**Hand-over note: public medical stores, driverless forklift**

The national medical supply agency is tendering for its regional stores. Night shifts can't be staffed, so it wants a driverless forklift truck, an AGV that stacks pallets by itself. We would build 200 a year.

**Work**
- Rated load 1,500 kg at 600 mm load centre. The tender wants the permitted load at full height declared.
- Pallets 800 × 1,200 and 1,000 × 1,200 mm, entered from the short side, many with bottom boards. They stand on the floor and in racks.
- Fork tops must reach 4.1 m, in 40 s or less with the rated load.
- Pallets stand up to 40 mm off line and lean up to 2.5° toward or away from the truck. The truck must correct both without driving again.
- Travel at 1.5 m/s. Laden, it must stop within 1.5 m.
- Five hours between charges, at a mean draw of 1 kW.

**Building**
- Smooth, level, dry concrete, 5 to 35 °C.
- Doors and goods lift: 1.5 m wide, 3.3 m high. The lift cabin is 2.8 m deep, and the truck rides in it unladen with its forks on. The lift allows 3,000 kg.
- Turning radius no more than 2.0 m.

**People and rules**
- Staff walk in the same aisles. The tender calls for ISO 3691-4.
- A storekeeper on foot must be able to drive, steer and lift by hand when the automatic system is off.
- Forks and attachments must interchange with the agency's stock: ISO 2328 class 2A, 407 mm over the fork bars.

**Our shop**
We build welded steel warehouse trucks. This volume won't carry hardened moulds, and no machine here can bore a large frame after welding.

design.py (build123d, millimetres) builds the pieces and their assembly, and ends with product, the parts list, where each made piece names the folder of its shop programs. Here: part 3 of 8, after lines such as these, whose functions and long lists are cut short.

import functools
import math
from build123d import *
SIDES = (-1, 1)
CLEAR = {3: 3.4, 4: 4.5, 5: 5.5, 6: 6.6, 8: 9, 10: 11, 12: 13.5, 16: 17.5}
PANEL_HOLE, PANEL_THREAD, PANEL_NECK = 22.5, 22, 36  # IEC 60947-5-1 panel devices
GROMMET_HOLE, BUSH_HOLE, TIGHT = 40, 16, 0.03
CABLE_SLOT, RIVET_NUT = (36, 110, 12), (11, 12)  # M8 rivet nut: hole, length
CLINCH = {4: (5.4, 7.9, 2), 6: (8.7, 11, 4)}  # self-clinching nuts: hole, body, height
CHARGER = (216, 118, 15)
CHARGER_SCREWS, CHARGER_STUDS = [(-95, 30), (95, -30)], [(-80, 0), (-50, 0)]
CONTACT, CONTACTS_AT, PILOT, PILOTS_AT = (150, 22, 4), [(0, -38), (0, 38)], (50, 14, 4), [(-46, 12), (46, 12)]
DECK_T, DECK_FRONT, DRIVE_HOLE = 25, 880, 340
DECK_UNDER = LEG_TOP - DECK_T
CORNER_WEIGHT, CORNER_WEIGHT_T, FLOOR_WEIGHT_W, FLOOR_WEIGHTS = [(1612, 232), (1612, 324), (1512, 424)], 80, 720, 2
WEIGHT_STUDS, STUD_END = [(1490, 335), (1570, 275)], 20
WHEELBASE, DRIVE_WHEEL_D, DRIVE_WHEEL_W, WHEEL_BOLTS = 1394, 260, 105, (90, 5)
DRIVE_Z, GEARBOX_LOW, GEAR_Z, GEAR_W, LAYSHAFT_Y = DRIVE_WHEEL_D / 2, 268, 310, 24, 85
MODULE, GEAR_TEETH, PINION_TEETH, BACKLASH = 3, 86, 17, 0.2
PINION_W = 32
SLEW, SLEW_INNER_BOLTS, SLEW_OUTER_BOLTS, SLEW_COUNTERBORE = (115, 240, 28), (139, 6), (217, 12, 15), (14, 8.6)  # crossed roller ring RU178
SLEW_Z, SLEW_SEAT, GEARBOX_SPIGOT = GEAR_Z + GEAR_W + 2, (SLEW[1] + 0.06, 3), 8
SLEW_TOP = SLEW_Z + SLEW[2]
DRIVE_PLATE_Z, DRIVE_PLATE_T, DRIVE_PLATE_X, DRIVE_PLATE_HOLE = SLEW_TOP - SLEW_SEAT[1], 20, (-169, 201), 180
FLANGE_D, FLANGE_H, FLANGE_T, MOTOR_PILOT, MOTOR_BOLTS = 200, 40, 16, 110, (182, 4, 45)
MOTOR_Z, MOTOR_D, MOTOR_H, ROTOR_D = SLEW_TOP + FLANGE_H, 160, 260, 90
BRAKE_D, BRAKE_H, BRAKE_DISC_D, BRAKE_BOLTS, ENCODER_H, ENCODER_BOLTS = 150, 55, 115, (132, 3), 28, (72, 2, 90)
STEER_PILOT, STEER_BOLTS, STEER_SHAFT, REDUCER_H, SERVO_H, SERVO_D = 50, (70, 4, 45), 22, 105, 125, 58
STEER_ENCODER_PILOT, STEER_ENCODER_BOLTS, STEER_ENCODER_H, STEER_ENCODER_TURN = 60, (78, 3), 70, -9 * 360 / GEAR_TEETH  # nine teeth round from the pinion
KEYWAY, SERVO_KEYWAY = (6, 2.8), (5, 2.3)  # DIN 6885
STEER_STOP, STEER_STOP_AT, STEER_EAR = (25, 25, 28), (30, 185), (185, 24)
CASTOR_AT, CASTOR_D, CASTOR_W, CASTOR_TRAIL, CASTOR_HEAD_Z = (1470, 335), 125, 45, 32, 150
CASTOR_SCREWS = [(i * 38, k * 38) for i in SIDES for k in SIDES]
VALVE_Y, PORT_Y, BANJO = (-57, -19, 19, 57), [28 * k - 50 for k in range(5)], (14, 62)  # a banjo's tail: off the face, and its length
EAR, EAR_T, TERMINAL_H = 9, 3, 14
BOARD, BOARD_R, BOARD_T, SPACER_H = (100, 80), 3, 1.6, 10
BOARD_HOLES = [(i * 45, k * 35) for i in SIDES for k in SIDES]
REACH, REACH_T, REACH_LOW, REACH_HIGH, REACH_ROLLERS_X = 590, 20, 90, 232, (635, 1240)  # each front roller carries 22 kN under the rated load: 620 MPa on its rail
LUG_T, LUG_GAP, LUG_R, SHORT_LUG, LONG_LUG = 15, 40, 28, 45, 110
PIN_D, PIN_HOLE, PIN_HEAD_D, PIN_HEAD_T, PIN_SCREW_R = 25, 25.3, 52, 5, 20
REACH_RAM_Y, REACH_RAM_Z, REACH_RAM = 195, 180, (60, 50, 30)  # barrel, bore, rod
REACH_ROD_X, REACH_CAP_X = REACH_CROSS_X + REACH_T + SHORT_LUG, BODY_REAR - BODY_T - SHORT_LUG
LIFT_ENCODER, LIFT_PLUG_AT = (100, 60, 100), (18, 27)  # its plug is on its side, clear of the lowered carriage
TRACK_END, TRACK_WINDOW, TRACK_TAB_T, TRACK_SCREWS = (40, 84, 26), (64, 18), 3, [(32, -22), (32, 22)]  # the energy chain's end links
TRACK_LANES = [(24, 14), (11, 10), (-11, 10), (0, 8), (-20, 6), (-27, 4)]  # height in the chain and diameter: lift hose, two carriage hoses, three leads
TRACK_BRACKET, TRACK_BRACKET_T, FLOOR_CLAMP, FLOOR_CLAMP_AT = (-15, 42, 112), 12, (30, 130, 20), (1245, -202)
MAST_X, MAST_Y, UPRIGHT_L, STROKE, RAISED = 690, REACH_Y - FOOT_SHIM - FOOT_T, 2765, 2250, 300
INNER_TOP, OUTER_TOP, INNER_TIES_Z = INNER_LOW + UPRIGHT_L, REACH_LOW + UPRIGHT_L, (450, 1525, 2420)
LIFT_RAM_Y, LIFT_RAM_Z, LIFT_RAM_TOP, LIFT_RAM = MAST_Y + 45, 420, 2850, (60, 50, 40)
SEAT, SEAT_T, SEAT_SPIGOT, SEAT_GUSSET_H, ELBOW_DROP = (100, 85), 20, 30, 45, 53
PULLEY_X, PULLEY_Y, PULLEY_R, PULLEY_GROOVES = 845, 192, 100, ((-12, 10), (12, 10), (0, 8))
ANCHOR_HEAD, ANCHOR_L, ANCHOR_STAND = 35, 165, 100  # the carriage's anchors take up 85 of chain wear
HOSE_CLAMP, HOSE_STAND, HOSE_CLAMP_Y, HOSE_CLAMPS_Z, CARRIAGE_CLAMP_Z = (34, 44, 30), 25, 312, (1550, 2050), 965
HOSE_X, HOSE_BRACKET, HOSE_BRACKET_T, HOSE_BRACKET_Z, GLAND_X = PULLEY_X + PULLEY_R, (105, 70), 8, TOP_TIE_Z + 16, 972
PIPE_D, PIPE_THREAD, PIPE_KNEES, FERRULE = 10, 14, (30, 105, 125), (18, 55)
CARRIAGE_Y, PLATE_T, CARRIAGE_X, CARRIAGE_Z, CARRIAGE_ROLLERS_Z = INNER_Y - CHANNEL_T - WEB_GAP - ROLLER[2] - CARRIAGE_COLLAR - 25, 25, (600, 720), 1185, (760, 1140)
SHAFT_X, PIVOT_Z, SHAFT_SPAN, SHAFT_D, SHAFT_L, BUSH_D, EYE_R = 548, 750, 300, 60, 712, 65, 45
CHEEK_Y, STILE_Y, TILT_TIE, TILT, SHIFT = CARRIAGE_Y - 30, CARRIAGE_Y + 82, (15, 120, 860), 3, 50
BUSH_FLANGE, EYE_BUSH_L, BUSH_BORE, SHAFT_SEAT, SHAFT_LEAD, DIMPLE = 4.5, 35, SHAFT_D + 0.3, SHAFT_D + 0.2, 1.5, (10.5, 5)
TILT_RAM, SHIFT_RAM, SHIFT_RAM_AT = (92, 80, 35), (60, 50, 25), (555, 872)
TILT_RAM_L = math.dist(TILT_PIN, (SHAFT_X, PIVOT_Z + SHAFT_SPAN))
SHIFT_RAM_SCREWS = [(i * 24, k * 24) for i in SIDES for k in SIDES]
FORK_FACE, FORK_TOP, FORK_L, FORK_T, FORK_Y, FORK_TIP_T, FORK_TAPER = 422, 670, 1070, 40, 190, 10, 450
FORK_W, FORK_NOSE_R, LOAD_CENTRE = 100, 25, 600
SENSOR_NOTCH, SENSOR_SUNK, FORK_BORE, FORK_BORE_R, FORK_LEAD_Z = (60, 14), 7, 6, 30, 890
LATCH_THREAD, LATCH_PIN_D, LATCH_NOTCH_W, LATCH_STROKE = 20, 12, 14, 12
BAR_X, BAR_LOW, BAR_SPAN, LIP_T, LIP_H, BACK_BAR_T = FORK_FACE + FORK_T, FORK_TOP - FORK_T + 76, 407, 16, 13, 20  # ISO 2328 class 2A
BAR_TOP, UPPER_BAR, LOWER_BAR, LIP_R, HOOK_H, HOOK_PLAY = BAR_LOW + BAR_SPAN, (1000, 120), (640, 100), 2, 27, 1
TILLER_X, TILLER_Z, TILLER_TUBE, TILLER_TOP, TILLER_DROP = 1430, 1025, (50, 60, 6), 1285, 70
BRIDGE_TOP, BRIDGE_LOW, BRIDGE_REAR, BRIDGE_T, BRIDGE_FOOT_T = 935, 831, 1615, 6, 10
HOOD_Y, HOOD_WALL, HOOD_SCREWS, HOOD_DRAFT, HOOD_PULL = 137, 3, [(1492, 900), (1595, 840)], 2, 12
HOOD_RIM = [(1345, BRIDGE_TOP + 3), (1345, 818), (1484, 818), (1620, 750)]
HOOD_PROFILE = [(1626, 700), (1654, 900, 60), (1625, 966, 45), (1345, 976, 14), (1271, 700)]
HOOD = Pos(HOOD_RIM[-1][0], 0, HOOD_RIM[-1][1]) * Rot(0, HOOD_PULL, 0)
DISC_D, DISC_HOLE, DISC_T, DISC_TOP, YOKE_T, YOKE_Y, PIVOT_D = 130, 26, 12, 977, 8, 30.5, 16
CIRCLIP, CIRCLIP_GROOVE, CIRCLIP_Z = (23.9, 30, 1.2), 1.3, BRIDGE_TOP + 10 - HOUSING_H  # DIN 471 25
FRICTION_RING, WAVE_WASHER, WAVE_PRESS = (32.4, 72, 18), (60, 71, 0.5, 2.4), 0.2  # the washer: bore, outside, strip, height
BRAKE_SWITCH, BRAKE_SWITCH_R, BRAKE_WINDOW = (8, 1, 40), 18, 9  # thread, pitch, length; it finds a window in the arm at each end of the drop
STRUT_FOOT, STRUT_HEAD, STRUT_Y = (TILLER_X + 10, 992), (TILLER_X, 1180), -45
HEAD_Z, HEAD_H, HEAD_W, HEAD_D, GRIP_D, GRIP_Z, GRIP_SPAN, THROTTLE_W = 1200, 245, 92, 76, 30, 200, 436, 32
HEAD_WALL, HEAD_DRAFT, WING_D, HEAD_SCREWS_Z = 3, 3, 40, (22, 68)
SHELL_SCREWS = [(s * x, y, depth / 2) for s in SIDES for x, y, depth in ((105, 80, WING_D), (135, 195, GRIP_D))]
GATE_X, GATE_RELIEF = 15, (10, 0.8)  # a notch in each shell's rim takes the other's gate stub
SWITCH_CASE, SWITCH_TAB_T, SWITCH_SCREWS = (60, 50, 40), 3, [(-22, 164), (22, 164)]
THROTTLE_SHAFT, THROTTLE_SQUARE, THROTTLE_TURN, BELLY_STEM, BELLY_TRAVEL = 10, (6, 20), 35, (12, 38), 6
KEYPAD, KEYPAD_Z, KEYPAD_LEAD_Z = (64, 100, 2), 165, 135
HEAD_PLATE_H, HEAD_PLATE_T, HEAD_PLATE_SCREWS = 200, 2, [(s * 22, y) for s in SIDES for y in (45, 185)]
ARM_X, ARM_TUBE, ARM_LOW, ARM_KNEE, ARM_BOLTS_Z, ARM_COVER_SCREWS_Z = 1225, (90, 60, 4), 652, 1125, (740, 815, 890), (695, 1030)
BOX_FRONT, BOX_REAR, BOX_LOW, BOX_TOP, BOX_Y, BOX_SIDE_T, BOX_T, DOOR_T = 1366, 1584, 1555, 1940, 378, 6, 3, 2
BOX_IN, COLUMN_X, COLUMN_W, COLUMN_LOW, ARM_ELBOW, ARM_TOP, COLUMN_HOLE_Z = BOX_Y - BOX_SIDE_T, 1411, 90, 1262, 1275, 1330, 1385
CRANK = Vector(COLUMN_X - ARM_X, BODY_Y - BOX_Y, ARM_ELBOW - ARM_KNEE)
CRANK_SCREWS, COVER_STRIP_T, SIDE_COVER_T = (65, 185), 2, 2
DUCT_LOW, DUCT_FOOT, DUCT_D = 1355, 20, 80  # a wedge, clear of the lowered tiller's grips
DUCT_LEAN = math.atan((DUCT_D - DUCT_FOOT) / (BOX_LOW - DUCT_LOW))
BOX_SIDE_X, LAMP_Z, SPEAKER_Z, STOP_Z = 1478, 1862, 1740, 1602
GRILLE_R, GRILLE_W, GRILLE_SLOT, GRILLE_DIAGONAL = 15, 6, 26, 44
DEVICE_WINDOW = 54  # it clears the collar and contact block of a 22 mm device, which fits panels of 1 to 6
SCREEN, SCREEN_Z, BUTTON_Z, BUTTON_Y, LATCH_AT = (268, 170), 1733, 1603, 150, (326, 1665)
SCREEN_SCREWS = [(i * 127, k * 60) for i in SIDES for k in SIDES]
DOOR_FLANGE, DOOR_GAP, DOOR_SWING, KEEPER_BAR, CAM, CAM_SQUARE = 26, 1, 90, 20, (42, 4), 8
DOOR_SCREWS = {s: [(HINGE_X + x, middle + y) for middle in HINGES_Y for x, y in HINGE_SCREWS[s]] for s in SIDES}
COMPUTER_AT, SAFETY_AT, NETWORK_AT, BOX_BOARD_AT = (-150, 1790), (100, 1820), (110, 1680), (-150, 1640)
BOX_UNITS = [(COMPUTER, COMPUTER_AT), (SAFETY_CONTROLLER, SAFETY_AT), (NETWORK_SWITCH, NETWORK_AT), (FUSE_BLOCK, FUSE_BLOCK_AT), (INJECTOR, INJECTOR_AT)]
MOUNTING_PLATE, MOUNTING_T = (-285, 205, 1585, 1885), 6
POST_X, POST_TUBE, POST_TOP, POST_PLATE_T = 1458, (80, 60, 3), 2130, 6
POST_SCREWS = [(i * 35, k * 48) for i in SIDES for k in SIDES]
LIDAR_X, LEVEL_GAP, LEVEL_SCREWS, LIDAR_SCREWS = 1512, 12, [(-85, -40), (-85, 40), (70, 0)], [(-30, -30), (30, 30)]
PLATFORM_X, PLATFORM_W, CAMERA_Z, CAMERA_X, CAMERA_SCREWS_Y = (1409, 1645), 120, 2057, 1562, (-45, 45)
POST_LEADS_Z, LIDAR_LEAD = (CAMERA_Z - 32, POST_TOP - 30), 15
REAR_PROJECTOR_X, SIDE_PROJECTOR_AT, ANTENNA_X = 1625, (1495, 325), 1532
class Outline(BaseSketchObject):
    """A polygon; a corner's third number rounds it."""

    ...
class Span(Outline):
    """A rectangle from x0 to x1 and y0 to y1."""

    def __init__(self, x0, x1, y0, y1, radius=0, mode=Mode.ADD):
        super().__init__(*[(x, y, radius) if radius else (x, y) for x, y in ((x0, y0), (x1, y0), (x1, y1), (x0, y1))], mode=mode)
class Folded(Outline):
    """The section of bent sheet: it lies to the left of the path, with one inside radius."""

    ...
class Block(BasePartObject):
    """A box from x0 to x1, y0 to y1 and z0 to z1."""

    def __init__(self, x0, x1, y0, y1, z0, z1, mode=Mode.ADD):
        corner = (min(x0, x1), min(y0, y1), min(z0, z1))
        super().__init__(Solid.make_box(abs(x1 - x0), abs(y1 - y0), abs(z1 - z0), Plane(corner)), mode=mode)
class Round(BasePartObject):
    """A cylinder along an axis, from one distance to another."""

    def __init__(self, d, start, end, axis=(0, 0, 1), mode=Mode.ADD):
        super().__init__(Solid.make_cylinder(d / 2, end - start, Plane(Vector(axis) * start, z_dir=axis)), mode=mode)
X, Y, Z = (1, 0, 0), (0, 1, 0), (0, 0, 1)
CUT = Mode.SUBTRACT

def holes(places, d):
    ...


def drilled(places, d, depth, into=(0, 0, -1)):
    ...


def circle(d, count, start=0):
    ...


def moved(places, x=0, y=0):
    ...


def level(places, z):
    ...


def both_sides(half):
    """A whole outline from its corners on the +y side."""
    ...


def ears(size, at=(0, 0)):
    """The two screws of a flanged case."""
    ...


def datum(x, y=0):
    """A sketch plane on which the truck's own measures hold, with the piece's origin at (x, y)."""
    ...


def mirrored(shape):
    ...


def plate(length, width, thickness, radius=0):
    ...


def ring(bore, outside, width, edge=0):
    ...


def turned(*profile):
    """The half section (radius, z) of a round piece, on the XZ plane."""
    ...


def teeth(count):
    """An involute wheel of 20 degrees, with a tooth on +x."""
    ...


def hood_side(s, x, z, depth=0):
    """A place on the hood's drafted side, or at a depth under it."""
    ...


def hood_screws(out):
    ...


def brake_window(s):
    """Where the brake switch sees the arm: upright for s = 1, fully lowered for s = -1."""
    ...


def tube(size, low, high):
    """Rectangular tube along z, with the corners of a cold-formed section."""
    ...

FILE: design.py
def make_tiller_arm():
    width, depth, wall = TILLER_TUBE
    with BuildPart() as piece:
        add(tube(TILLER_TUBE, -width / 2, TILLER_TOP - TILLER_Z))
        drilled([(0, -depth / 2, 0)], PIVOT_D + 0.25, depth, Y)
        drilled([(0, -depth / 2, STRUT_HEAD[1] - TILLER_Z)], 6, wall, Y)
        drilled([(x, depth / 2, z) for x, z in map(brake_window, SIDES)], BRAKE_WINDOW, 2 * wall, (0, -1, 0))
        drilled([(-width / 2, 0, HEAD_Z + z - TILLER_Z) for z in HEAD_SCREWS_Z], 6, width, X)
    return piece.part


def drafted_pad(corners, depth, radius, inset):
    with BuildPart() as pad:
        with BuildSketch():
            Outline(*corners)
            if inset:
                offset(amount=-inset)
        extrude(amount=depth - inset, taper=HEAD_DRAFT)
        fillet(pad.faces().sort_by(Axis.Z)[-1].edges(), radius - inset)
    return pad.part


@functools.cache
def head_body(inset):
    """Half of the tiller head, filled: a stem, two wings and two loop grips. y runs up from the socket's mouth, and z = 0 is the parting."""
    half, tip, r = HEAD_W / 2, (GRIP_SPAN - GRIP_D) / 2, GRIP_D / 2 - inset
    start = (half + THROTTLE_W + 2 + GRIP_D / 2, GRIP_Z)
    with BuildPart() as grip:
        with BuildLine() as loop:
            FilletPolyline(start, (tip + 8, GRIP_Z - 14), (tip - 22, 76), (120, 66), radius=45)
        with BuildSketch(Plane(loop.line @ 0, Z, loop.line % 0)):
            Circle(r)
        sweep(path=loop.line)
        with Locations(Plane(loop.line @ 0, Z, -(loop.line % 0))):
            Sphere(r, arc_size1=0, align=None)
        split(bisect_by=Plane.XY)
    with BuildPart() as body:
        add(drafted_pad([(s * x, y, radius) for s, order in zip(SIDES, SIDES) for x, y, radius in ((half, HEAD_H, 10), (half, 90, 100), (40, 0, 10))[::-order]], HEAD_D / 2, 8, inset))
        add(drafted_pad([(-30, 25), (30, 25), (165, 50, 20), (165, 92, 12), (30, 165), (-30, 165), (-165, 92, 12), (-165, 50, 20)], WING_D / 2, 7, inset))
        add([grip.part, grip.part.mirror(Plane.YZ)])
    return body.part


def taper(d, low, high, draft=1):
    """A drafted boss or core pin, d across at its lower end."""
    return Solid.make_cone(d / 2, d / 2 + (high - low) * math.tan(math.radians(draft)), high - low, Plane((0, 0, low)))


def head_pockets(rear):
    """The screws' counterbores and pilots that open to the outside."""
    pockets = [Pos(0, y) * taper(11, TILLER_TUBE[0] / 2 + HEAD_WALL, HEAD_D / 2) for y in HEAD_SCREWS_Z]
    if rear:
        pockets += [Pos(x, y) * taper(7.5, HEAD_WALL, top) for x, y, top in SHELL_SCREWS]
        pockets += [Pos(x, y) * taper(2.7, HEAD_D / 2 - 11.5, HEAD_D / 2, 0.5) for x, y in HEAD_PLATE_SCREWS]
    return pockets


def head_shell(rear):
    seat, mouth = TILLER_TUBE[0] / 2, TILLER_TUBE[1] / 2 + 0.3
    with BuildPart() as piece:
        add(head_body(0))
        add(head_body(HEAD_WALL), mode=CUT)
        add([Pos(0, y) * taper(16, seat, HEAD_D / 2 - 1) for y in HEAD_SCREWS_Z])
        add([Pos(x, y) * taper(11.5 if rear else 7, 0, top - 2) for x, y, top in SHELL_SCREWS])
        if rear:
            add([Pos(x, y) * taper(7, seat, HEAD_D / 2 - 1) for x, y in HEAD_PLATE_SCREWS])
        else:
            add([Pos(x, y) * taper(7, SWITCH_CASE[2] / 2, HEAD_D / 2 - 1) for x, y in SWITCH_SCREWS])
            add([Pos(x, y) * taper(2.9, SWITCH_CASE[2] / 2, HEAD_D / 2 - HEAD_WALL - 0.5, -0.5) for x, y in SWITCH_SCREWS], mode=CUT)
            add(Pos(0, KEYPAD_LEAD_Z) * taper(12, HEAD_D / 2 - HEAD_WALL, HEAD_D / 2, -3), mode=CUT)
        add(head_pockets(rear), mode=CUT)
        drilled([(0, y, seat) for y in HEAD_SCREWS_Z], CLEAR[6], HEAD_WALL, Z)
        for x, y, top in SHELL_SCREWS:
            add(Pos(x, y) * (taper(3.9, 0, HEAD_WALL, -1) if rear else taper(2.9, 0, top - HEAD_WALL - 0.5, -0.5)), mode=CUT)
        with BuildSketch(Plane.XZ):
            Outline((-mouth - 1, 0), (mouth + 1, 0), (mouth, seat, 5), (-mouth, seat, 5))
        extrude(amount=-2 * HEAD_WALL, mode=CUT)
        with BuildSketch(Plane.XZ.offset(-HEAD_H)):
            with Locations((-GATE_X, GATE_RELIEF[1] / 2)):
                Trapezoid(*GATE_RELIEF, 45)
        extrude(amount=2 * HEAD_WALL, mode=CUT)
        drilled([(-HEAD_W / 2, GRIP_Z)], THROTTLE_SHAFT + 1, HEAD_W, X)
        drilled([(0, HEAD_H)], BELLY_STEM[0] + 1, 2 * HEAD_WALL, (0, -1, 0))
    return piece.part


def make_head_front_shell():
    return head_shell(rear=False)


def make_head_rear_shell():
    return head_shell(rear=True)


def make_head_plate():
    with BuildPart() as piece:
        with BuildSketch():
            Outline((-31, 9, 8), (31, 9, 8), (37, 90), (37, HEAD_PLATE_H, 4), (-37, HEAD_PLATE_H, 4), (-37, 90))
            holes(HEAD_PLATE_SCREWS, 3.9)
        extrude(amount=HEAD_PLATE_T)
    return piece.part


def hood_body(inset):
    """The hood's skin, filled, and drawn on below its rim."""
    with BuildPart() as body:
        with BuildSketch(Plane.XZ):
            Outline(*HOOD_PROFILE)
            if inset:
                offset(amount=-inset)
        extrude(amount=HOOD_Y + 10, both=True)
        for s in SIDES:
            split(bisect_by=Plane(hood_side(s, 0, BRIDGE_TOP, inset)), keep=Keep.BOTTOM)
        fillet(body.edges().filter_by(Axis.Y, reverse=True).filter_by(lambda e: e.center().Z > HOOD_PROFILE[0][1] + 10), 9 - inset)
    return body.part


def under_hood():
    """What lies below the hood's stepped rim."""
    far = (HOOD * Pos(150, 0, 0)).position
    with BuildPart() as body:
        with BuildSketch(Plane.XZ):
            Outline((1150, 500), (1150, HOOD_RIM[0][1]), *HOOD_RIM, (far.X, far.Z), (far.X, 500))
        extrude(amount=2 * HOOD_Y, both=True)
    return body.part


def hood_moulding():
    """Origin: the middle of its rear lip; z is the mould's pull. Its slot is open to the front, so that it draws off past the tiller."""
    with BuildPart() as slot:
        with BuildSketch(Plane.XY.offset(-60)):
            SlotCenterPoint((-DISC_D / 2, 0), (0, 0), DISC_D + 8)
        extrude(amount=90, taper=1)
    with BuildPart() as piece:
        with Locations(HOOD.inverse()):
            add(hood_body(0))
            add(hood_body(HOOD_WALL), mode=CUT)
            add(under_hood(), mode=CUT)
            with Locations(Pos(TILLER_X, 0, DISC_TOP - DISC_T / 2) * Rot(0, HOOD_PULL, 0)):
                add(slot.part, mode=CUT)
    return piece.part


def make_tiller_hood():
    with BuildPart() as piece:
        add(hood_moulding())
        with Locations(HOOD.inverse()):
            drilled(hood_screws(1), CLEAR[6], HOOD_WALL + 2)
    return piece.part


# Gantry; the arms are drawn for the left side, where they crank toward +y


def mitre(z, way):
    """The plane that halves the crank's bend, through z on a tube's axis."""
    bend = CRANK.normalized() + Vector(Z)
    return Plane((0, 0, z), z_dir=(way * bend.X, way * bend.Y, bend.Z))


@functools.cache
def make_left_arm():
    depth, wall = ARM_TUBE[1:]
    with BuildPart() as piece:
        add(tube(ARM_TUBE, 0, ARM_KNEE - ARM_LOW + 50))
        split(bisect_by=mitre(ARM_KNEE - ARM_LOW, 1), keep=Keep.BOTTOM)
        drilled([(0, depth / 2, z - ARM_LOW) for z in ARM_BOLTS_Z], CLEAR[10], wall, (0, -1, 0))
        drilled([(0, -depth / 2, z - ARM_LOW) for z in ARM_BOLTS_Z], 22, wall, Y)
        drilled([(0, -depth / 2, z - ARM_LOW) for z in ARM_COVER_SCREWS_Z], RIVET_NUT[0], wall, Y)
    return piece.part


@functools.cache
def make_left_crank():
    with BuildPart() as piece:
        add(tube(ARM_TUBE, -50, CRANK.length + 50))
        split(bisect_by=mitre(0, -1), keep=Keep.TOP)
        split(bisect_by=mitre(CRANK.length, -1), keep=Keep.BOTTOM)
        drilled([(0, -ARM_TUBE[1] / 2, z) for z in CRANK_SCREWS], RIVET_NUT[0], ARM_TUBE[2], Y)
        drilled([(0, -ARM_TUBE[1] / 2, sum(CRANK_SCREWS) / 2)], 25, ARM_TUBE[2], Y)
    return piece.part


@functools.cache
def make_left_arm_top():
    with BuildPart() as piece:
        add(tube(ARM_TUBE, -50, ARM_TOP - ARM_ELBOW))
        split(bisect_by=mitre(0, 1), keep=Keep.TOP)
    return piece.part


def make_right_arm():
    return mirrored(make_left_arm())


def make_right_crank():
    return mirrored(make_left_crank())


def make_right_arm_top():
    return mirrored(make_left_arm_top())


def cover_strip(screws, beyond):
    with BuildPart() as piece:
        with BuildSketch():
            Span(-36, 36, screws[0] - beyond, screws[1] + beyond, 6)
            holes([(0, z) for z in screws], CLEAR[8])
        extrude(amount=COVER_STRIP_T)
    return piece.part


def make_arm_cover():
    return cover_strip([z - ARM_LOW for z in ARM_COVER_SCREWS_Z], 40)


def make_crank_cover():
    return cover_strip(CRANK_SCREWS, 28)


def side_openings(device, diagonal):
    """For the lamp, the stop button and the speaker."""
    holes([(BOX_SIDE_X, LAMP_Z), (BOX_SIDE_X, STOP_Z)], device)
    with Locations((BOX_SIDE_X, SPEAKER_Z)):
        Circle(CLEAR[6] / 2, mode=CUT)
        for length, start in ((GRILLE_SLOT, 0), (diagonal, 45)):
            with PolarLocations(GRILLE_R + length / 2, 4, start):
                SlotOverall(length, GRILLE_W, mode=CUT)


def make_box_side():
    back = BOX_FRONT + 104
    with BuildPart() as piece:
        with BuildSketch(datum(BOX_FRONT, BOX_LOW)):
            Outline((BOX_FRONT, COLUMN_LOW, 10), (back, COLUMN_LOW, 30), (back, 1450, 55), (BOX_REAR, 1450, 15), (BOX_REAR, BOX_TOP, 3), (BOX_FRONT, BOX_TOP, 6))
            holes([(COLUMN_X, COLUMN_HOLE_Z)], GROMMET_HOLE)
            side_openings(DEVICE_WINDOW, GRILLE_SLOT)
        extrude(amount=BOX_SIDE_T)
    return piece.part


def make_side_cover():
    """Welded on, it faces the box's end down to the seam over the column. It alone is the panel of lamp and stop button."""
    with BuildPart() as piece:
        with BuildSketch(datum(BOX_FRONT, BOX_LOW)):
            Span(BOX_FRONT, BOX_REAR, BOX_LOW, BOX_TOP, 6)
            side_openings(PANEL_HOLE, GRILLE_DIAGONAL)
        extrude(amount=SIDE_COVER_T)
    return piece.part


def make_box_shell():
    """Origin: the middle of its lower front edge."""
    depth, height = BOX_REAR - BOX_FRONT, BOX_TOP - BOX_LOW
    with BuildPart() as piece:
        with BuildSketch(Plane.XZ):
            Folded([(depth - DOOR_FLANGE - DOOR_GAP, height), (0, height), (0, 0), (depth, 0)], BOX_T, BOX_T)
        extrude(amount=BOX_IN, both=True)
        drilled(level(moved(DOOR_SCREWS[-1], -BOX_FRONT), height), CLINCH[4][0], BOX_T)
        drilled([(COLUMN_X - BOX_FRONT, s * (BOX_IN - DUCT_D / 2), 0) for s in SIDES], GROMMET_HOLE, BOX_T, Z)
        drilled(level(moved(POST_SCREWS, POST_X - BOX_FRONT), height), CLINCH[6][0], BOX_T)
        drilled([(POST_X - BOX_FRONT, 0, height)], GROMMET_HOLE, BOX_T)
        drilled([(ANTENNA_X - BOX_FRONT, 0, height)], PANEL_HOLE, BOX_T)
        drilled([(SIDE_PROJECTOR_AT[0] - BOX_FRONT, s * SIDE_PROJECTOR_AT[1], height) for s in SIDES], PANEL_HOLE, BOX_T)
    return piece.part


def make_mounting_plate():
    with BuildPart() as piece:
        with BuildSketch(datum(0, BOX_LOW)):
            Span(*MOUNTING_PLATE, 6)
            holes([screw for size, at in BOX_UNITS for screw in ears(size, at)], 5)
            holes(moved(BOARD_HOLES, *BOX_BOARD_AT), 3)
        extrude(amount=MOUNTING_T)
    return piece.part


def make_column_duct():
    """Origin: the foot of its leaning web, along which z runs."""
    half, sin, cos, height, bend = COLUMN_W / 2 - 2, math.sin(DUCT_LEAN), math.cos(DUCT_LEAN), BOX_LOW - DUCT_LOW, DOOR_T + BOX_T + 2
    length = (height - bend * sin) / cos
    corner = (-DUCT_FOOT * cos - height * sin, height * cos - DUCT_FOOT * sin)
    with BuildPart() as piece:
        with BuildSketch():
            Folded([(half, -DUCT_D), (half, 0), (-half, 0), (-half, -DUCT_D)], DOOR_T, BOX_T)
        extrude(amount=length)
        with BuildSketch(Plane.YZ):
            Outline((1, 0), (1, length), (-bend, length), corner, (-DUCT_FOOT / cos, 0))
        extrude(amount=COLUMN_W, both=True, mode=Mode.INTERSECT)
    return piece.part


def make_door_keeper():
    """The door shuts on its rear end, and the latch's cam turns in ahead of it."""
    return plate(KEEPER_BAR, KEEPER_BAR, PANEL_NECK - DOOR_T)


def make_box_door():
    """Origin: the middle of its face, level with the box's underside."""
    low, high, flange = BOX_T + DOOR_GAP, BOX_TOP - BOX_LOW, DOOR_FLANGE
    with BuildPart() as piece:
        with BuildSketch(Plane.XZ):
            Folded([(-flange, low), (0, low), (0, high), (-flange, high)], DOOR_T, DOOR_T)
        extrude(amount=BOX_IN - DOOR_GAP, both=True)
        with BuildSketch(Plane.YZ):
            with Locations((0, -BOX_LOW)):
                with Locations((0, SCREEN_Z)):
                    RectangleRounded(SCREEN[0] - 28, SCREEN[1] - 18, 2)
                    with Locations(*SCREEN_SCREWS):
                        Circle(CLEAR[4] / 2)
                with Locations(*[(y, BUTTON_Z) for y in (-BUTTON_Y, 0, BUTTON_Y)], *[(s * LATCH_AT[0], LATCH_AT[1]) for s in SIDES]):
                    Circle(PANEL_HOLE / 2)
        extrude(amount=-DOOR_T, mode=CUT)
        drilled(level(moved(DOOR_SCREWS[1], -BOX_REAR), high), CLINCH[4][0], DOOR_T)
    return piece.part


def make_post_foot():
    with BuildPart() as piece:
        with BuildSketch():
            RectangleRounded(96, 120, 8)
            holes(POST_SCREWS, CLEAR[6])
            holes([(0, 0)], GROMMET_HOLE + 10)
        extrude(amount=POST_PLATE_T)
    return piece.part


def make_sensor_post():
    with BuildPart() as piece:
        add(tube(POST_TUBE, 0, POST_TOP - BOX_TOP - POST_PLATE_T))
        drilled([(POST_TUBE[0] / 2, 0, z - BOX_TOP - POST_PLATE_T) for z in POST_LEADS_Z], BUSH_HOLE, POST_TUBE[2], (-1, 0, 0))
    return piece.part


def make_post_platform():
    with BuildPart() as piece:
        with BuildSketch(datum(POST_X)):
            Outline(*both_sides([(PLATFORM_X[0], PLATFORM_W / 2, 8), (LIDAR_X + 70, PLATFORM_W / 2, 20), (PLATFORM_X[1] + 5, 22, 12)]))
            holes(moved(LEVEL_SCREWS, LIDAR_X), 6)
            holes([(REAR_PROJECTOR_X, 0)], PANEL_HOLE)
            holes([(LIDAR_X + LIDAR_LEAD, 0)], BUSH_HOLE)
        extrude(amount=POST_PLATE_T)
    return piece.part


def make_levelling_plate():
    with BuildPart() as piece:
        with BuildSketch():
            Span(PLATFORM_X[0] - LIDAR_X, 82, -PLATFORM_W / 2, PLATFORM_W / 2, 12)
            holes(LEVEL_SCREWS, CLEAR[6])
            holes(LIDAR_SCREWS, CLEAR[5])
            holes([(LIDAR_LEAD, 0)], 24)
        extrude(amount=POST_PLATE_T)
    return piece.part


def make_camera_shelf():
    with BuildPart() as piece:
        with BuildSketch(datum(CAMERA_X)):
            Outline(*both_sides([(POST_X + POST_TUBE[0] / 2, 24), (CAMERA_X - 30, 75, 8), (CAMERA_X + 32, 75, 8)]))
            holes([(CAMERA_X, y) for y in CAMERA_SCREWS_Y], CLEAR[5])
        extrude(amount=POST_PLATE_T)
    return piece.part


# Bought parts, to their outside sizes


@functools.cache
def cap_screw(d, length):
    """ISO 4762."""
    head, key = {3: (5.5, 2.5), 4: (7, 3), 5: (8.5, 4), 6: (10, 5), 8: (13, 6), 10: (16, 8), 12: (18, 10), 16: (24, 14)}[d]
    with BuildPart() as piece:
        revolve(turned((0, -length), (d / 2 - 0.4, -length), (d / 2, 0.4 - length), (d / 2, 0), (head / 2, 0), (head / 2, 0.9 * d), (head / 2 - 0.1 * d, d), (0, d)), Axis.Z)
        with BuildSketch(Plane.XY.offset(d)):
            RegularPolygon(key / 2, 6, major_radius=False)
        extrude(amount=-0.55 * d, mode=CUT)
    return piece.part

@functools.cache
def button_screw(d, length):
    """ISO 7380."""
    head, key = {4: (7.6, 2.5), 5: (9.5, 3), 6: (10.5, 4), 8: (14, 5)}[d]
    height = 0.55 * d
    with BuildPart() as piece:
        revolve(turned((0, -length), (d / 2 - 0.4, -length), (d / 2, 0.4 - length), (d / 2, 0), (head / 2, 0), (head / 2, 0.4 * height, 0.25 * height), (0.22 * head, height), (0, height)), Axis.Z)
        with BuildSketch(Plane.XY.offset(height)):
            RegularPolygon(key / 2, 6, major_radius=False)
        extrude(amount=-0.6 * height, mode=CUT)
    return piece.part


def headed(head, height, d, length):
    with BuildPart() as piece:
        Round(head, 0, height)
        Round(d, -length, 0)
    return piece.part


def set_screw(d, length):
    """ISO 4026."""
    with BuildPart() as piece:
        Round(d, -length, 0)
        with BuildSketch():
            RegularPolygon(d / 4, 6, major_radius=False)
        extrude(amount=-0.6 * d, mode=CUT)
    return piece.part


def dowel(d, length):
    """ISO 2338."""
    with BuildPart() as piece:
        Round(d, 0, length)
        chamfer(piece.edges().filter_by(GeomType.CIRCLE), 0.8)
    return piece.part


def shoulder_screw():
    """ISO 7379, shoulder 8 x 20; origin at the thread's root."""
    with BuildPart() as piece:
        Round(6, -8, 0)
        Round(8, 0, 20)
        Round(13, 20, 25.5)
    return piece.part


def nut(d, across, height):
    with BuildPart() as piece:
        with BuildSketch():
            RegularPolygon(across / 2, 6, major_radius=False)
            Circle(d / 2, mode=CUT)
        extrude(amount=height)
    return piece.part


def clinch_nut(d):
    shank, body, height = CLINCH[d]
    with BuildPart() as piece:
        Round(body, 0, height)
        Round(shank, -0.9, 0)
        Round(d, -0.9, height, mode=CUT)
    return piece.part


def cable_bush():
    with BuildPart() as piece:
        Round(BUSH_HOLE + 3, 0, 1.5)
        Round(BUSH_HOLE, -8, 0)
        Round(BUSH_HOLE - 3, -8, 1.5, mode=CUT)
    return piece.part


def board_spacer():
    with BuildPart() as piece:
        with BuildSketch():
            RegularPolygon(2.75, 6, major_radius=False)
        extrude(amount=SPACER_H)
        Round(3, -5, 0)
        Round(3, 3, SPACER_H, mode=CUT)
    return piece.part


def inner_ring(size):
    bore, outside, width = size
    with BuildPart() as piece:
        add(ring(bore, round(bore + 0.32 * (outside - bore), 1), width))
        chamfer(piece.edges().filter_by(GeomType.CIRCLE).group_by(SortBy.RADIUS)[0], 0.6)
    return piece.part


def outer_ring(size, edge=0.6):
    bore, outside, width = size
    with BuildPart() as piece:
        add(ring(round(bore + 0.32 * (outside - bore), 1) + 0.2, outside, width))
        chamfer(piece.edges().filter_by(GeomType.CIRCLE).group_by(SortBy.RADIUS)[-1], edge)
    return piece.part


def tyre(bore, outside, width):
    with BuildPart() as piece:
        revolve(turned((bore / 2, -width / 2), (outside / 2, -width / 2, 6), (outside / 2, width / 2, 6), (bore / 2, width / 2)), Axis.Z)
    return piece.part


def stud(plates):
    """A threaded rod through a stack of counterweights; origin on its upper end."""
    with BuildPart() as piece:
        Round(16, -plates * CORNER_WEIGHT_T - 2 * STUD_END, 0)
    return piece.part


def shaft_bush():
    r, seat, rim, flange = BUSH_BORE / 2, BUSH_D / 2 + 0.04, BUSH_D / 2 + 5, BUSH_FLANGE
    with BuildPart() as piece:
        revolve(turned((r + 0.5, -flange), (rim, -flange), (rim, 0), (seat, 0), (seat, PLATE_T - 1.5), (seat - 0.7, PLATE_T - 0.5), (r + 0.5, PLATE_T - 0.5), (r, PLATE_T - 1), (r, 0.5 - flange)), Axis.Z)
    return piece.part


def fork_bore():
    """The corners of the lead's bore, along the middle of blade and shank."""
    start = SENSOR_NOTCH[0] - FORK_L
    return [(start + 20, -SENSOR_SUNK), (start + 50, -SENSOR_SUNK), (FORK_TAPER - FORK_L, -FORK_T / 2), (FORK_T / 2, -FORK_T / 2), (FORK_T / 2, FORK_LEAD_Z - FORK_TOP)]


def fork():
    """Origin: the inner corner of its heel. As it hangs, the upper hook bears behind its bar and the shank on the lower bar."""
    back, lip, top, low = FORK_T, FORK_T + LIP_T, BAR_TOP - FORK_TOP, BAR_LOW - FORK_TOP - HOOK_PLAY
    hook, (notch, notch_w) = FORK_T + LIP_T + BACK_BAR_T - 1, SENSOR_NOTCH
    with BuildPart() as piece:
        with BuildSketch():
            Outline((-FORK_L, 0), (0, 0, 20), (0, top + HOOK_H, 15), (hook, top + HOOK_H, 5), (hook, top - LIP_H + HOOK_PLAY), (lip, top - LIP_H + HOOK_PLAY), (lip, top, 1.8), (back - HOOK_PLAY, top, 1.8),
                    (back, low + LOWER_BAR[1]), (back, low, 1.8), (lip + HOOK_PLAY, low, 1.8), (lip + HOOK_PLAY, low + LIP_H), (hook, low + LIP_H), (hook, low - HOOK_H, 8), (back, low - HOOK_H, 5),
                    (back, -FORK_T, 38), (FORK_TAPER - FORK_L, -FORK_T), (-FORK_L, -FORK_TIP_T))
        extrude(amount=FORK_W / 2, both=True)
        fillet(piece.edges().filter_by(Axis.Y).group_by(Axis.X)[0], FORK_NOSE_R)
        drilled([(FORK_T + LIP_T / 2, top + HOOK_H)], LATCH_THREAD, HOOK_H - 2, (0, -1, 0))
        drilled([(FORK_T + LIP_T / 2, top + HOOK_H)], LATCH_PIN_D + 0.2, HOOK_H, (0, -1, 0))
        Block(-FORK_L, notch - FORK_L, -FORK_T, 0, -notch_w / 2, notch_w / 2, mode=CUT)
        drilled([(notch - FORK_L, -SENSOR_SUNK)], 8, 24, X)
        with BuildLine() as way:
            FilletPolyline(*fork_bore(), radius=FORK_BORE_R)
        with BuildSketch(Plane(way.line @ 0, z_dir=X)):
            Circle(FORK_BORE / 2)
        sweep(path=way.line, mode=CUT)
        drilled([(*fork_bore()[-1], FORK_W / 2)], 2 * FORK_BORE, FORK_W)
    return piece.part


def fork_latch():
    with BuildPart() as piece:
        add(nut(LATCH_PIN_D, 22, 10))
        Round(LATCH_THREAD, -22, 0)
        Round(LATCH_PIN_D + 0.1, -22, 10, mode=CUT)
        Round(16.1, -15, LATCH_STROKE - 12, mode=CUT)
    return piece.part


def fork_latch_pin():
    """It drops into a notch that is open to front and rear, so it takes none of the hook's pull."""
    with BuildPart() as piece:
        Round(LATCH_PIN_D, 1 - HOOK_H - LATCH_STROKE, 11)
        Round(16, -15, -12)
        revolve(turned((0, 10.5), (10, 10.5), (10, 22), (16, 24), (16, 32, 4), (0, 32)), Axis.Z)
    return piece.part


def wave_washer():
    bore, outside, strip, height = WAVE_WASHER
    wave = [(k * bore / 2 + s * 4, (height - strip) * (k % 2 == 0)) for k in range(-2, 3) for s in SIDES]
    with BuildPart() as piece:
        with BuildSketch(Plane.XZ):
            Outline(*wave, *moved(wave[::-1], 0, strip))
        extrude(amount=outside, both=True)
        add(ring(bore, outside, height), mode=Mode.INTERSECT)
    return piece.part


def grommet(wall):
    r = GROMMET_HOLE / 2
    with BuildPart() as piece:
        revolve(turned((r - 4, -2), (r + 3, -2), (r + 3, 0), (r, 0), (r, wall), (r + 3, wall), (r + 3, wall + 2), (r - 4, wall + 2)), Axis.Z)
    return piece.part


def slot_edging():
    length, width, radius = CABLE_SLOT
    with BuildPart() as piece:
        for grow, start, end, mode in ((3, -2, 0, Mode.ADD), (0, 0, DECK_T, Mode.ADD), (3, DECK_T, DECK_T + 2, Mode.ADD), (-2, -2, DECK_T + 2, CUT)):
            with BuildSketch(Plane.XY.offset(start)):
                RectangleRounded(length + 2 * grow, width + 2 * grow, radius + grow)
            extrude(amount=end - start, mode=mode)
    return piece.part


def circlip():
    with BuildPart() as piece:
        add(ring(*CIRCLIP))
        Block(0, CIRCLIP[1], -1.5, 1.5, 0, CIRCLIP[2], mode=CUT)
    return piece.part


def contact(size):
    """A contact bar, with the foot by which it is moulded into its plate."""
    with BuildPart() as piece:
        add(plate(*size, 3))
        with Locations((0, 0, -2)):
            add(plate(size[0] + 4, size[1] + 4, 2, 5))
    return piece.part


def charging_plate():
    with BuildPart() as piece:
        add(plate(*CHARGER, 6))
        for size, places in ((CONTACT, CONTACTS_AT), (PILOT, PILOTS_AT)):
            with Locations(*level(places, CHARGER[2] + 1 - size[2])):
                add(contact(size), mode=CUT)
        with Locations(*CHARGER_STUDS):
            Round(16, -14, 0)
        drilled(CHARGER_SCREWS, 6, 10, Z)
    return piece.part


def castor_head():
    with BuildPart() as piece:
        Block(-50, 50, -50, 50, DECK_UNDER - 10, DECK_UNDER)
        Round(72, CASTOR_HEAD_Z, DECK_UNDER - 10)
        Round(24.2, CASTOR_HEAD_Z, CASTOR_HEAD_Z + 40, mode=CUT)
        Round(40.2, CASTOR_HEAD_Z + 40, CASTOR_HEAD_Z + 50.2, mode=CUT)
        drilled(level(CASTOR_SCREWS, DECK_UNDER), CLEAR[10], 10)
    return piece.part


def castor_fork():
    z, half, top = CASTOR_D / 2, CASTOR_W / 2 + 0.5, CASTOR_HEAD_Z - 0.1
    with BuildPart() as piece:
        with BuildSketch(Plane.XZ):
            Outline((-35, top - 6), (CASTOR_TRAIL - 5, z - 26, 14), (CASTOR_TRAIL + 24, z - 10, 14), (35, top - 6))
        extrude(amount=half + 6, both=True)
        Block(-60, 80, -half, half, 0, top - 14, mode=CUT)
        Round(78, top - 10, top)
        Round(24, top, CASTOR_HEAD_Z + 40.1)
        Round(40, CASTOR_HEAD_Z + 40.1, CASTOR_HEAD_Z + 50)
        with Locations((CASTOR_TRAIL, 0, z)):
            Round(15, -half, half, Y)
    return piece.part


def gear_case():
    with BuildPart() as piece:
        Round(200, GEARBOX_LOW, GEAR_Z)
        Round(SLEW[0], GEAR_Z, SLEW_TOP + GEARBOX_SPIGOT)
        Block(-STEER_EAR[0], 0, -STEER_EAR[1] / 2, STEER_EAR[1] / 2, GEARBOX_LOW, GEARBOX_LOW + 22)
        with Locations((0, LAYSHAFT_Y)):
            Round(150, GEARBOX_LOW, GEARBOX_LOW + 30)
        Block(-45, 45, 62, 132, DRIVE_Z, GEARBOX_LOW)
        with Locations((0, 0, DRIVE_Z)):
            Round(168, 62, 132, Y)
            Round(156, 71, 112.2, Y, mode=CUT)
            Round(50.2, 62, 124, Y, mode=CUT)
        with Locations((0, LAYSHAFT_Y)):
            Round(140, GEARBOX_LOW + 5.9, GEARBOX_LOW + 22.1, mode=CUT)
            Round(20.2, DRIVE_Z + 60, GEARBOX_LOW + 6, mode=CUT)
        Round(38, GEARBOX_LOW + 5.9, GEARBOX_LOW + 22.1, mode=CUT)
        Round(30.2, GEARBOX_LOW + 22, SLEW_TOP + GEARBOX_SPIGOT, mode=CUT)
        drilled(level(circle(*SLEW_INNER_BOLTS), GEAR_Z), 8, 15)
    return piece.part


def gearbox_input():
    # The wheels inside the bought gearbox and reducer are drawn without teeth
    with BuildPart() as piece:
        Round(33.8, GEARBOX_LOW + 6, GEARBOX_LOW + 22)
        Round(30, GEARBOX_LOW + 22, SLEW_TOP + 16)
        Round(19, SLEW_TOP - 20, SLEW_TOP + 16, mode=CUT)
    return piece.part


def gearbox_layshaft():
    with BuildPart() as piece:
        Round(135.8, GEARBOX_LOW + 6, GEARBOX_LOW + 22)
        Round(20, DRIVE_Z + 75, GEARBOX_LOW + 6)
        Round(24, DRIVE_Z + 50, DRIVE_Z + 75)
    return piece.part


def gearbox_output():
    """Along the wheel's axis, from the wheel's middle."""
    with BuildPart() as piece:
        Round(60, 5, 20)
        Round(120, 20, 38)
        Round(50, 38, 123)
        Round(150, LAYSHAFT_Y + 12.2, 112)
        drilled(level(circle(*WHEEL_BOLTS), 38), 12, 18)
    return piece.part


def drive_rim():
    half = DRIVE_WHEEL_W / 2
    with BuildPart() as piece:
        revolve(turned((30.05, 5), (88, 5), (88, -half), (100, -half), (100, half), (88, half), (88, 20), (30.05, 20)), Axis.Z)
        drilled(level(circle(*WHEEL_BOLTS), 20), CLEAR[12], 15)
    return piece.part


def slewing_outer_ring():
    with BuildPart() as piece:
        add(ring(176.2, SLEW[1], SLEW[2] - 0.5))
        drilled(circle(*SLEW_OUTER_BOLTS), CLEAR[8], SLEW[2], Z)
        drilled(circle(*SLEW_OUTER_BOLTS), *SLEW_COUNTERBORE, Z)
    return piece.part


def slewing_inner_ring():
    with BuildPart() as piece:
        add(ring(SLEW[0], 176, SLEW[2]))
        drilled(circle(SLEW_INNER_BOLTS[0], SLEW_OUTER_BOLTS[1]), CLEAR[8], SLEW[2], Z)
    return piece.part


def motor_case():
    with BuildPart() as piece:
        Round(MOTOR_PILOT, -4, 0)
        Round(FLANGE_D, 0, 12)
        Round(MOTOR_D, 12, MOTOR_H)
        Block(-30, 30, 0, 104, 150, 220)
        Round(MOTOR_D - 14, 24, MOTOR_H - 24, mode=CUT)
        Round(25.2, -4, MOTOR_H, mode=CUT)
        drilled(circle(*MOTOR_BOLTS), CLEAR[8], 12, Z)
        drilled(level(circle(*BRAKE_BOLTS), MOTOR_H), 6, 14)
    return piece.part


def motor_stator():
    r = MOTOR_D / 2 - 7
    with BuildPart() as piece:
        revolve(turned((ROTOR_D / 2 + 0.4, 60), (50, 60), (50, 32, 6), (68, 32, 6), (68, 60), (r, 60), (r, 200), (68, 200), (68, 228, 6), (50, 228, 6), (50, 200), (ROTOR_D / 2 + 0.4, 200)), Axis.Z)
    return piece.part


def motor_rotor():
    with BuildPart() as piece:
        Round(19, SLEW_TOP - 18 - MOTOR_Z, -4)
        Round(25, -4, MOTOR_H)
        Round(ROTOR_D, 60, 200)
        Round(15, MOTOR_H, MOTOR_H + BRAKE_H + 20)
    return piece.part


def brake_body():
    with BuildPart() as piece:
        Round(BRAKE_D, 0, BRAKE_H)
        Round(BRAKE_DISC_D + 2, 0, 10.4, mode=CUT)
        Round(18, 0, BRAKE_H, mode=CUT)
        drilled(circle(*BRAKE_BOLTS), CLEAR[6], BRAKE_H, Z)
        drilled(level(circle(*ENCODER_BOLTS), BRAKE_H), 4, 10)
    return piece.part


def motor_encoder():
    with BuildPart() as piece:
        Round(84, 0, 3)
        Round(58, 3, ENCODER_H)
        Round(15.4, 0, 22, mode=CUT)
        drilled(circle(*ENCODER_BOLTS), CLEAR[4], 3, Z)
    return piece.part


def steering_encoder():
    """Origin: on the drive plate, through which its pinion passes."""
    nose = SLEW_Z - DRIVE_PLATE_Z - DRIVE_PLATE_T
    with BuildPart() as piece:
        Round(36, nose, 0)
        Round(STEER_ENCODER_PILOT - 0.04, -10, 0)
        Round(90, 0, 3)
        Round(58, 3, STEER_ENCODER_H)
        Round(12.1, nose, 0.1, mode=CUT)
        Round(20.2, -10.1, 0.1, mode=CUT)
        drilled(circle(*STEER_ENCODER_BOLTS), CLEAR[4], 3, Z)
    return piece.part


def steering_encoder_pinion():
    low = GEAR_Z + 6 - DRIVE_PLATE_Z - DRIVE_PLATE_T
    with BuildPart() as piece:
        extrude(Pos(0, 0, low) * teeth(PINION_TEETH), 16, Z)
        Round(12, low, 0)
        Round(20, -10, 0)
    return piece.part


def reducer_case():
    """Its nose carries the output bearing down through the drive plate, to just over the pinion."""
    nose = GEAR_Z + PINION_W + 2 - DRIVE_PLATE_Z - DRIVE_PLATE_T
    with BuildPart() as piece:
        Round(STEER_PILOT - 0.04, nose, 0)
        Round(82, 0, REDUCER_H)
        for d, start, end in ((28.2, nose, 30), (60.2, 30, 60.2), (30.2, 60.2, 80), (22.2, 80, REDUCER_H), (STEER_PILOT, REDUCER_H - 4, REDUCER_H)):
            Round(d, start, end, mode=CUT)
        drilled(circle(*STEER_BOLTS), 6, 14, Z)
        drilled(level(circle(*STEER_BOLTS), REDUCER_H), 4, 10)
    return piece.part


def reducer_sun():
    with BuildPart() as piece:
        Round(30, 60.2, 79.9)
        Round(22, 79.9, REDUCER_H - 5)
        Round(14.02, REDUCER_H - 25, REDUCER_H, mode=CUT)
        Block(0, 7 + SERVO_KEYWAY[1], -SERVO_KEYWAY[0] / 2, SERVO_KEYWAY[0] / 2, REDUCER_H - 25, REDUCER_H, mode=CUT)
    return piece.part


def servo_case():
    with BuildPart() as piece:
        with BuildSketch():
            RectangleRounded(60, 60, 4)
            holes(circle(*STEER_BOLTS), CLEAR[4])
        extrude(amount=8)
        Round(STEER_PILOT - 0.04, -3, 0)
        Round(SERVO_D, 8, SERVO_H)
        Round(31, 24.8, 80.2, mode=CUT)
        Round(14.2, -3, 100, mode=CUT)
    return piece.part


def servo_rotor():
    with BuildPart() as piece:
        Round(14, -25, 98)
        Block(0, 9, -2.48, 2.48, -24, -6)
        Round(30, 25, 80)
    return piece.part


def reducer_output():
    """Origin: on the drive plate."""
    low = GEAR_Z - DRIVE_PLATE_Z - DRIVE_PLATE_T
    with BuildPart() as piece:
        Round(60, 30.1, 60.1)
        Round(28, low + PINION_W, 30.1)
        Round(STEER_SHAFT - 0.02, low + 0.5, low + PINION_W)
        Block(0, STEER_SHAFT / 2 + 2.5, 0.02 - KEYWAY[0] / 2, KEYWAY[0] / 2 - 0.02, low + 2, low + PINION_W - 2)
        Round(6, low, low + 18, mode=CUT)
    return piece.part


def eye(outside, bore, z):
    with Locations((0, 0, z)):
        Round(outside, 0.5 - LUG_GAP / 2, LUG_GAP / 2 - 0.5, Y)
        Round(bore, -LUG_GAP, LUG_GAP, Y, mode=CUT)


def barrel(size, start, end, bore_from, bore_to):
    outside, bore, rod = size
    Round(outside, start, end)
    Round(bore, bore_from, bore_to, mode=CUT)
    Round(rod + 0.1, bore_to, end, mode=CUT)


def piston(size, start, end, length=30):
    _, bore, rod = size
    Round(bore - 0.1, start, start + length)
    Round(rod, start + length, end)


def lift_barrel():
    length = LIFT_RAM_TOP - LIFT_RAM_Z
    with BuildPart() as piece:
        Round(LIFT_RAM[0] + 6, length - 60, length)
        Round(LIFT_RAM[0] + 6, 0, 14)
        barrel(LIFT_RAM, 0, length, 15, 15 + 40 + STROKE)
        Round(SEAT_SPIGOT, 0.2 - SEAT_T, 0)
        Round(16, -SEAT_T, -4, mode=CUT)
        Round(8, -4, 15, mode=CUT)
    return piece.part


def lift_rod():
    """Origin: its upper end. Oil passes the guide at its foot, so it works on the rod's area."""
    with BuildPart() as piece:
        piston(LIFT_RAM, LIFT_RAM_Z + 15 + RAISED - INNER_TOP, 0, 40)
        Round(16, -32, 0, mode=CUT)
    return piece.part


def elbow_fitting():
    with BuildPart() as piece:
        with BuildLine(Plane.XZ) as pipe:
            FilletPolyline((0, -10), (0, -ELBOW_DROP), (75, -ELBOW_DROP), radius=16)
        with BuildSketch(Plane.XY.offset(-10)):
            Circle(7)
        sweep(path=pipe.line)
        Round(36, -10, 0)
        Round(16, 0, 13)
    return piece.part


def reach_barrel():
    length = REACH_CAP_X - REACH_ROD_X
    with BuildPart() as piece:
        Block(-15, 15, -15, 15, 0, 33)
        eye(50, PIN_D + 0.1, 0)
        Block(20, 38, -5, 5, 50, length - 60)
        Block(20, 52, -12, 12, 380, 440)
        barrel(REACH_RAM, 32, length - 45, 44, 44 + 30 + REACH)
    return piece.part


def reach_rod():
    length = REACH_CAP_X - REACH_ROD_X
    with BuildPart() as piece:
        piston(REACH_RAM, 44, length)
        eye(50, PIN_D + 0.1, length)
    return piece.part


def tilt_barrel():
    with BuildPart() as piece:
        Block(-20, 20, -18, 18, 0, 43)
        eye(52, PIN_D + 0.1, 0)
        Block(40, 60, -14, 14, 55, 135)
        barrel(TILT_RAM, 42, 152, 58, 114)
    return piece.part


def tilt_rod():
    with BuildPart() as piece:
        piston(TILT_RAM, 71, TILT_RAM_L)
        eye(86, BUSH_D, TILT_RAM_L)
    return piece.part


def shift_barrel():
    with BuildPart() as piece:
        Block(-34, 34, -34, 34, -30, 0)
        barrel(SHIFT_RAM, -190, 0, -78 - 2 * SHIFT, -48)
        drilled(SHIFT_RAM_SCREWS, 10, 22)
    return piece.part


def shift_rod():
    end = STILE_Y - CHEEK_Y
    with BuildPart() as piece:
        piston(SHIFT_RAM, -78 - SHIFT, end)
        Round(12, end - 24, end, mode=CUT)
    return piece.part


def gas_spring_rod():
    length = math.dist(STRUT_FOOT, STRUT_HEAD)
    with BuildPart() as piece:
        Round(6, 0, length - 70)
        Round(11.9, length - 70, length - 62)
        Round(15, -4.5, 4.5, Y)
        Round(8.1, -5, 5, Y, mode=CUT)
    return piece.part


def gas_spring_tube():
    length = math.dist(STRUT_FOOT, STRUT_HEAD)
    with BuildPart() as piece:
        Round(8, length - 16, length)
        Round(15, length - 85, length - 12)
        Round(12, length - 72, length - 18, mode=CUT)
        Round(6.1, length - 85, length - 72, mode=CUT)
        with Locations((0, 0, length)):
            Round(15, -4.5, 4.5, Y)
            Round(8.1, -5, 5, Y, mode=CUT)
    return piece.part


def chain_anchor():
    with BuildPart() as piece:
        Block(-9, 9, -13, 13, 0, ANCHOR_HEAD)
        Round(16, -ANCHOR_L, 0)
    return piece.part


def hose_clamp():
    """Origin: the middle of its weld plate."""
    depth, width, height = HOSE_CLAMP
    with BuildPart() as piece:
        Block(0, depth, -width / 2, width / 2, -height / 2, height / 2)
        for y, d in PULLEY_GROOVES:
            drilled([(HOSE_STAND, -y, height / 2)], d + 0.4, height)
    return piece.part


def floor_clamp():
    """Origin: the middle of its weld plate. The lines lie twice as far apart in it as in the energy chain."""
    length, _, height = FLOOR_CLAMP
    with BuildPart() as piece:
        add(plate(*FLOOR_CLAMP))
        for lane, d in TRACK_LANES:
            drilled([(-length / 2, 2 * lane, height / 2)], d + 0.4, length, X)
    return piece.part


def bulkhead_pipe():
    """Origin: under the hose bracket. It cranks over toward the right upright."""
    (first, second, end), (d, length), across = PIPE_KNEES, FERRULE, HOSE_CLAMP_Y - PULLEY_Y
    with BuildPart() as piece:
        with BuildLine(Plane.YZ) as pipe:
            FilletPolyline((0, 0), (0, -first), (across, -second), (across, -end), radius=2 * PIPE_D)
        with BuildSketch():
            Circle(PIPE_D / 2)
        sweep(path=pipe.line)
        Round(d, -12, 0)
        Round(PIPE_THREAD, 0, HOSE_BRACKET_T + 12)
        with Locations((0, across, -end)):
            Round(d, -length, 0)
    return piece.part


def hose_end():
    d, length = FERRULE
    with BuildPart() as piece:
        add(nut(PIPE_THREAD, d - 1, 14))
        Round(d - 2, 14, length)
    return piece.part


def gland():
    with BuildPart() as piece:
        add(nut(8.4, 20, 5))
        Round(16, -8, 0)
        Round(19, 5, 22)
        Round(8.4, -8, 22, mode=CUT)
    return piece.part


def banjo_fitting():
    """Its tail, with the hose's nut and ferrule, points along x."""
    stand, length = BANJO
    with BuildPart() as piece:
        Round(16, -12, 0)
        Round(24, 0, 2 * stand - 2)
        with BuildSketch(Plane.XY.offset(2 * stand - 2)):
            RegularPolygon(11, 6, major_radius=False)
        extrude(amount=7)
        with Locations((0, 0, stand)):
            Round(14, 0, 22, X)
            Round(19, 22, length, X)
    return piece.part


def track_end():
    """An end link of the energy chain, with the tab that is screwed down."""
    (length, width, height), (inside_w, inside_h) = TRACK_END, TRACK_WINDOW
    with BuildPart() as piece:
        Block(-length / 2, length / 2, -width / 2, width / 2, 0, height)
        Block(-length, length, -inside_w / 2, inside_w / 2, (height - inside_h) / 2, (height + inside_h) / 2, mode=CUT)
        Block(0, TRACK_SCREWS[0][0] + 10, -inside_w / 2, inside_w / 2, 0, TRACK_TAB_T)
        drilled(TRACK_SCREWS, CLEAR[5], TRACK_TAB_T, Z)
    return piece.part


def terminals(size, count):
    """Where the studs or plugs of a flanged case stand on its lid."""
    return [(size[0] * ((k + 0.5) / count - 0.5), size[1] / 2 - 14 if size[1] > 60 else 0) for k in range(count)]


def flanged_case(size, count=0):
    # A controller, fuse holder, valve or sensor as a case with two ears and its terminals
    length, width, height = size
    with BuildPart() as piece:
        with BuildSketch():
            RectangleRounded(length, width, 4)
        extrude(amount=height)
        with BuildSketch():
            RectangleRounded(length + 4 * EAR, min(width - 8, 40), 3)
            holes(ears(size), CLEAR[5])
        extrude(amount=EAR_T)
        if count:
            with Locations(*terminals(size, count)):
                Round(12, height, height + TERMINAL_H)
    return piece.part


def lift_encoder():
    with BuildPart() as piece:
        add(flanged_case(LIFT_ENCODER))
        with BuildSketch(Plane.YZ.offset(-LIFT_ENCODER[0] / 2)):
            with Locations(LIFT_PLUG_AT):
                Circle(6)
        extrude(amount=-TERMINAL_H)
    return piece.part
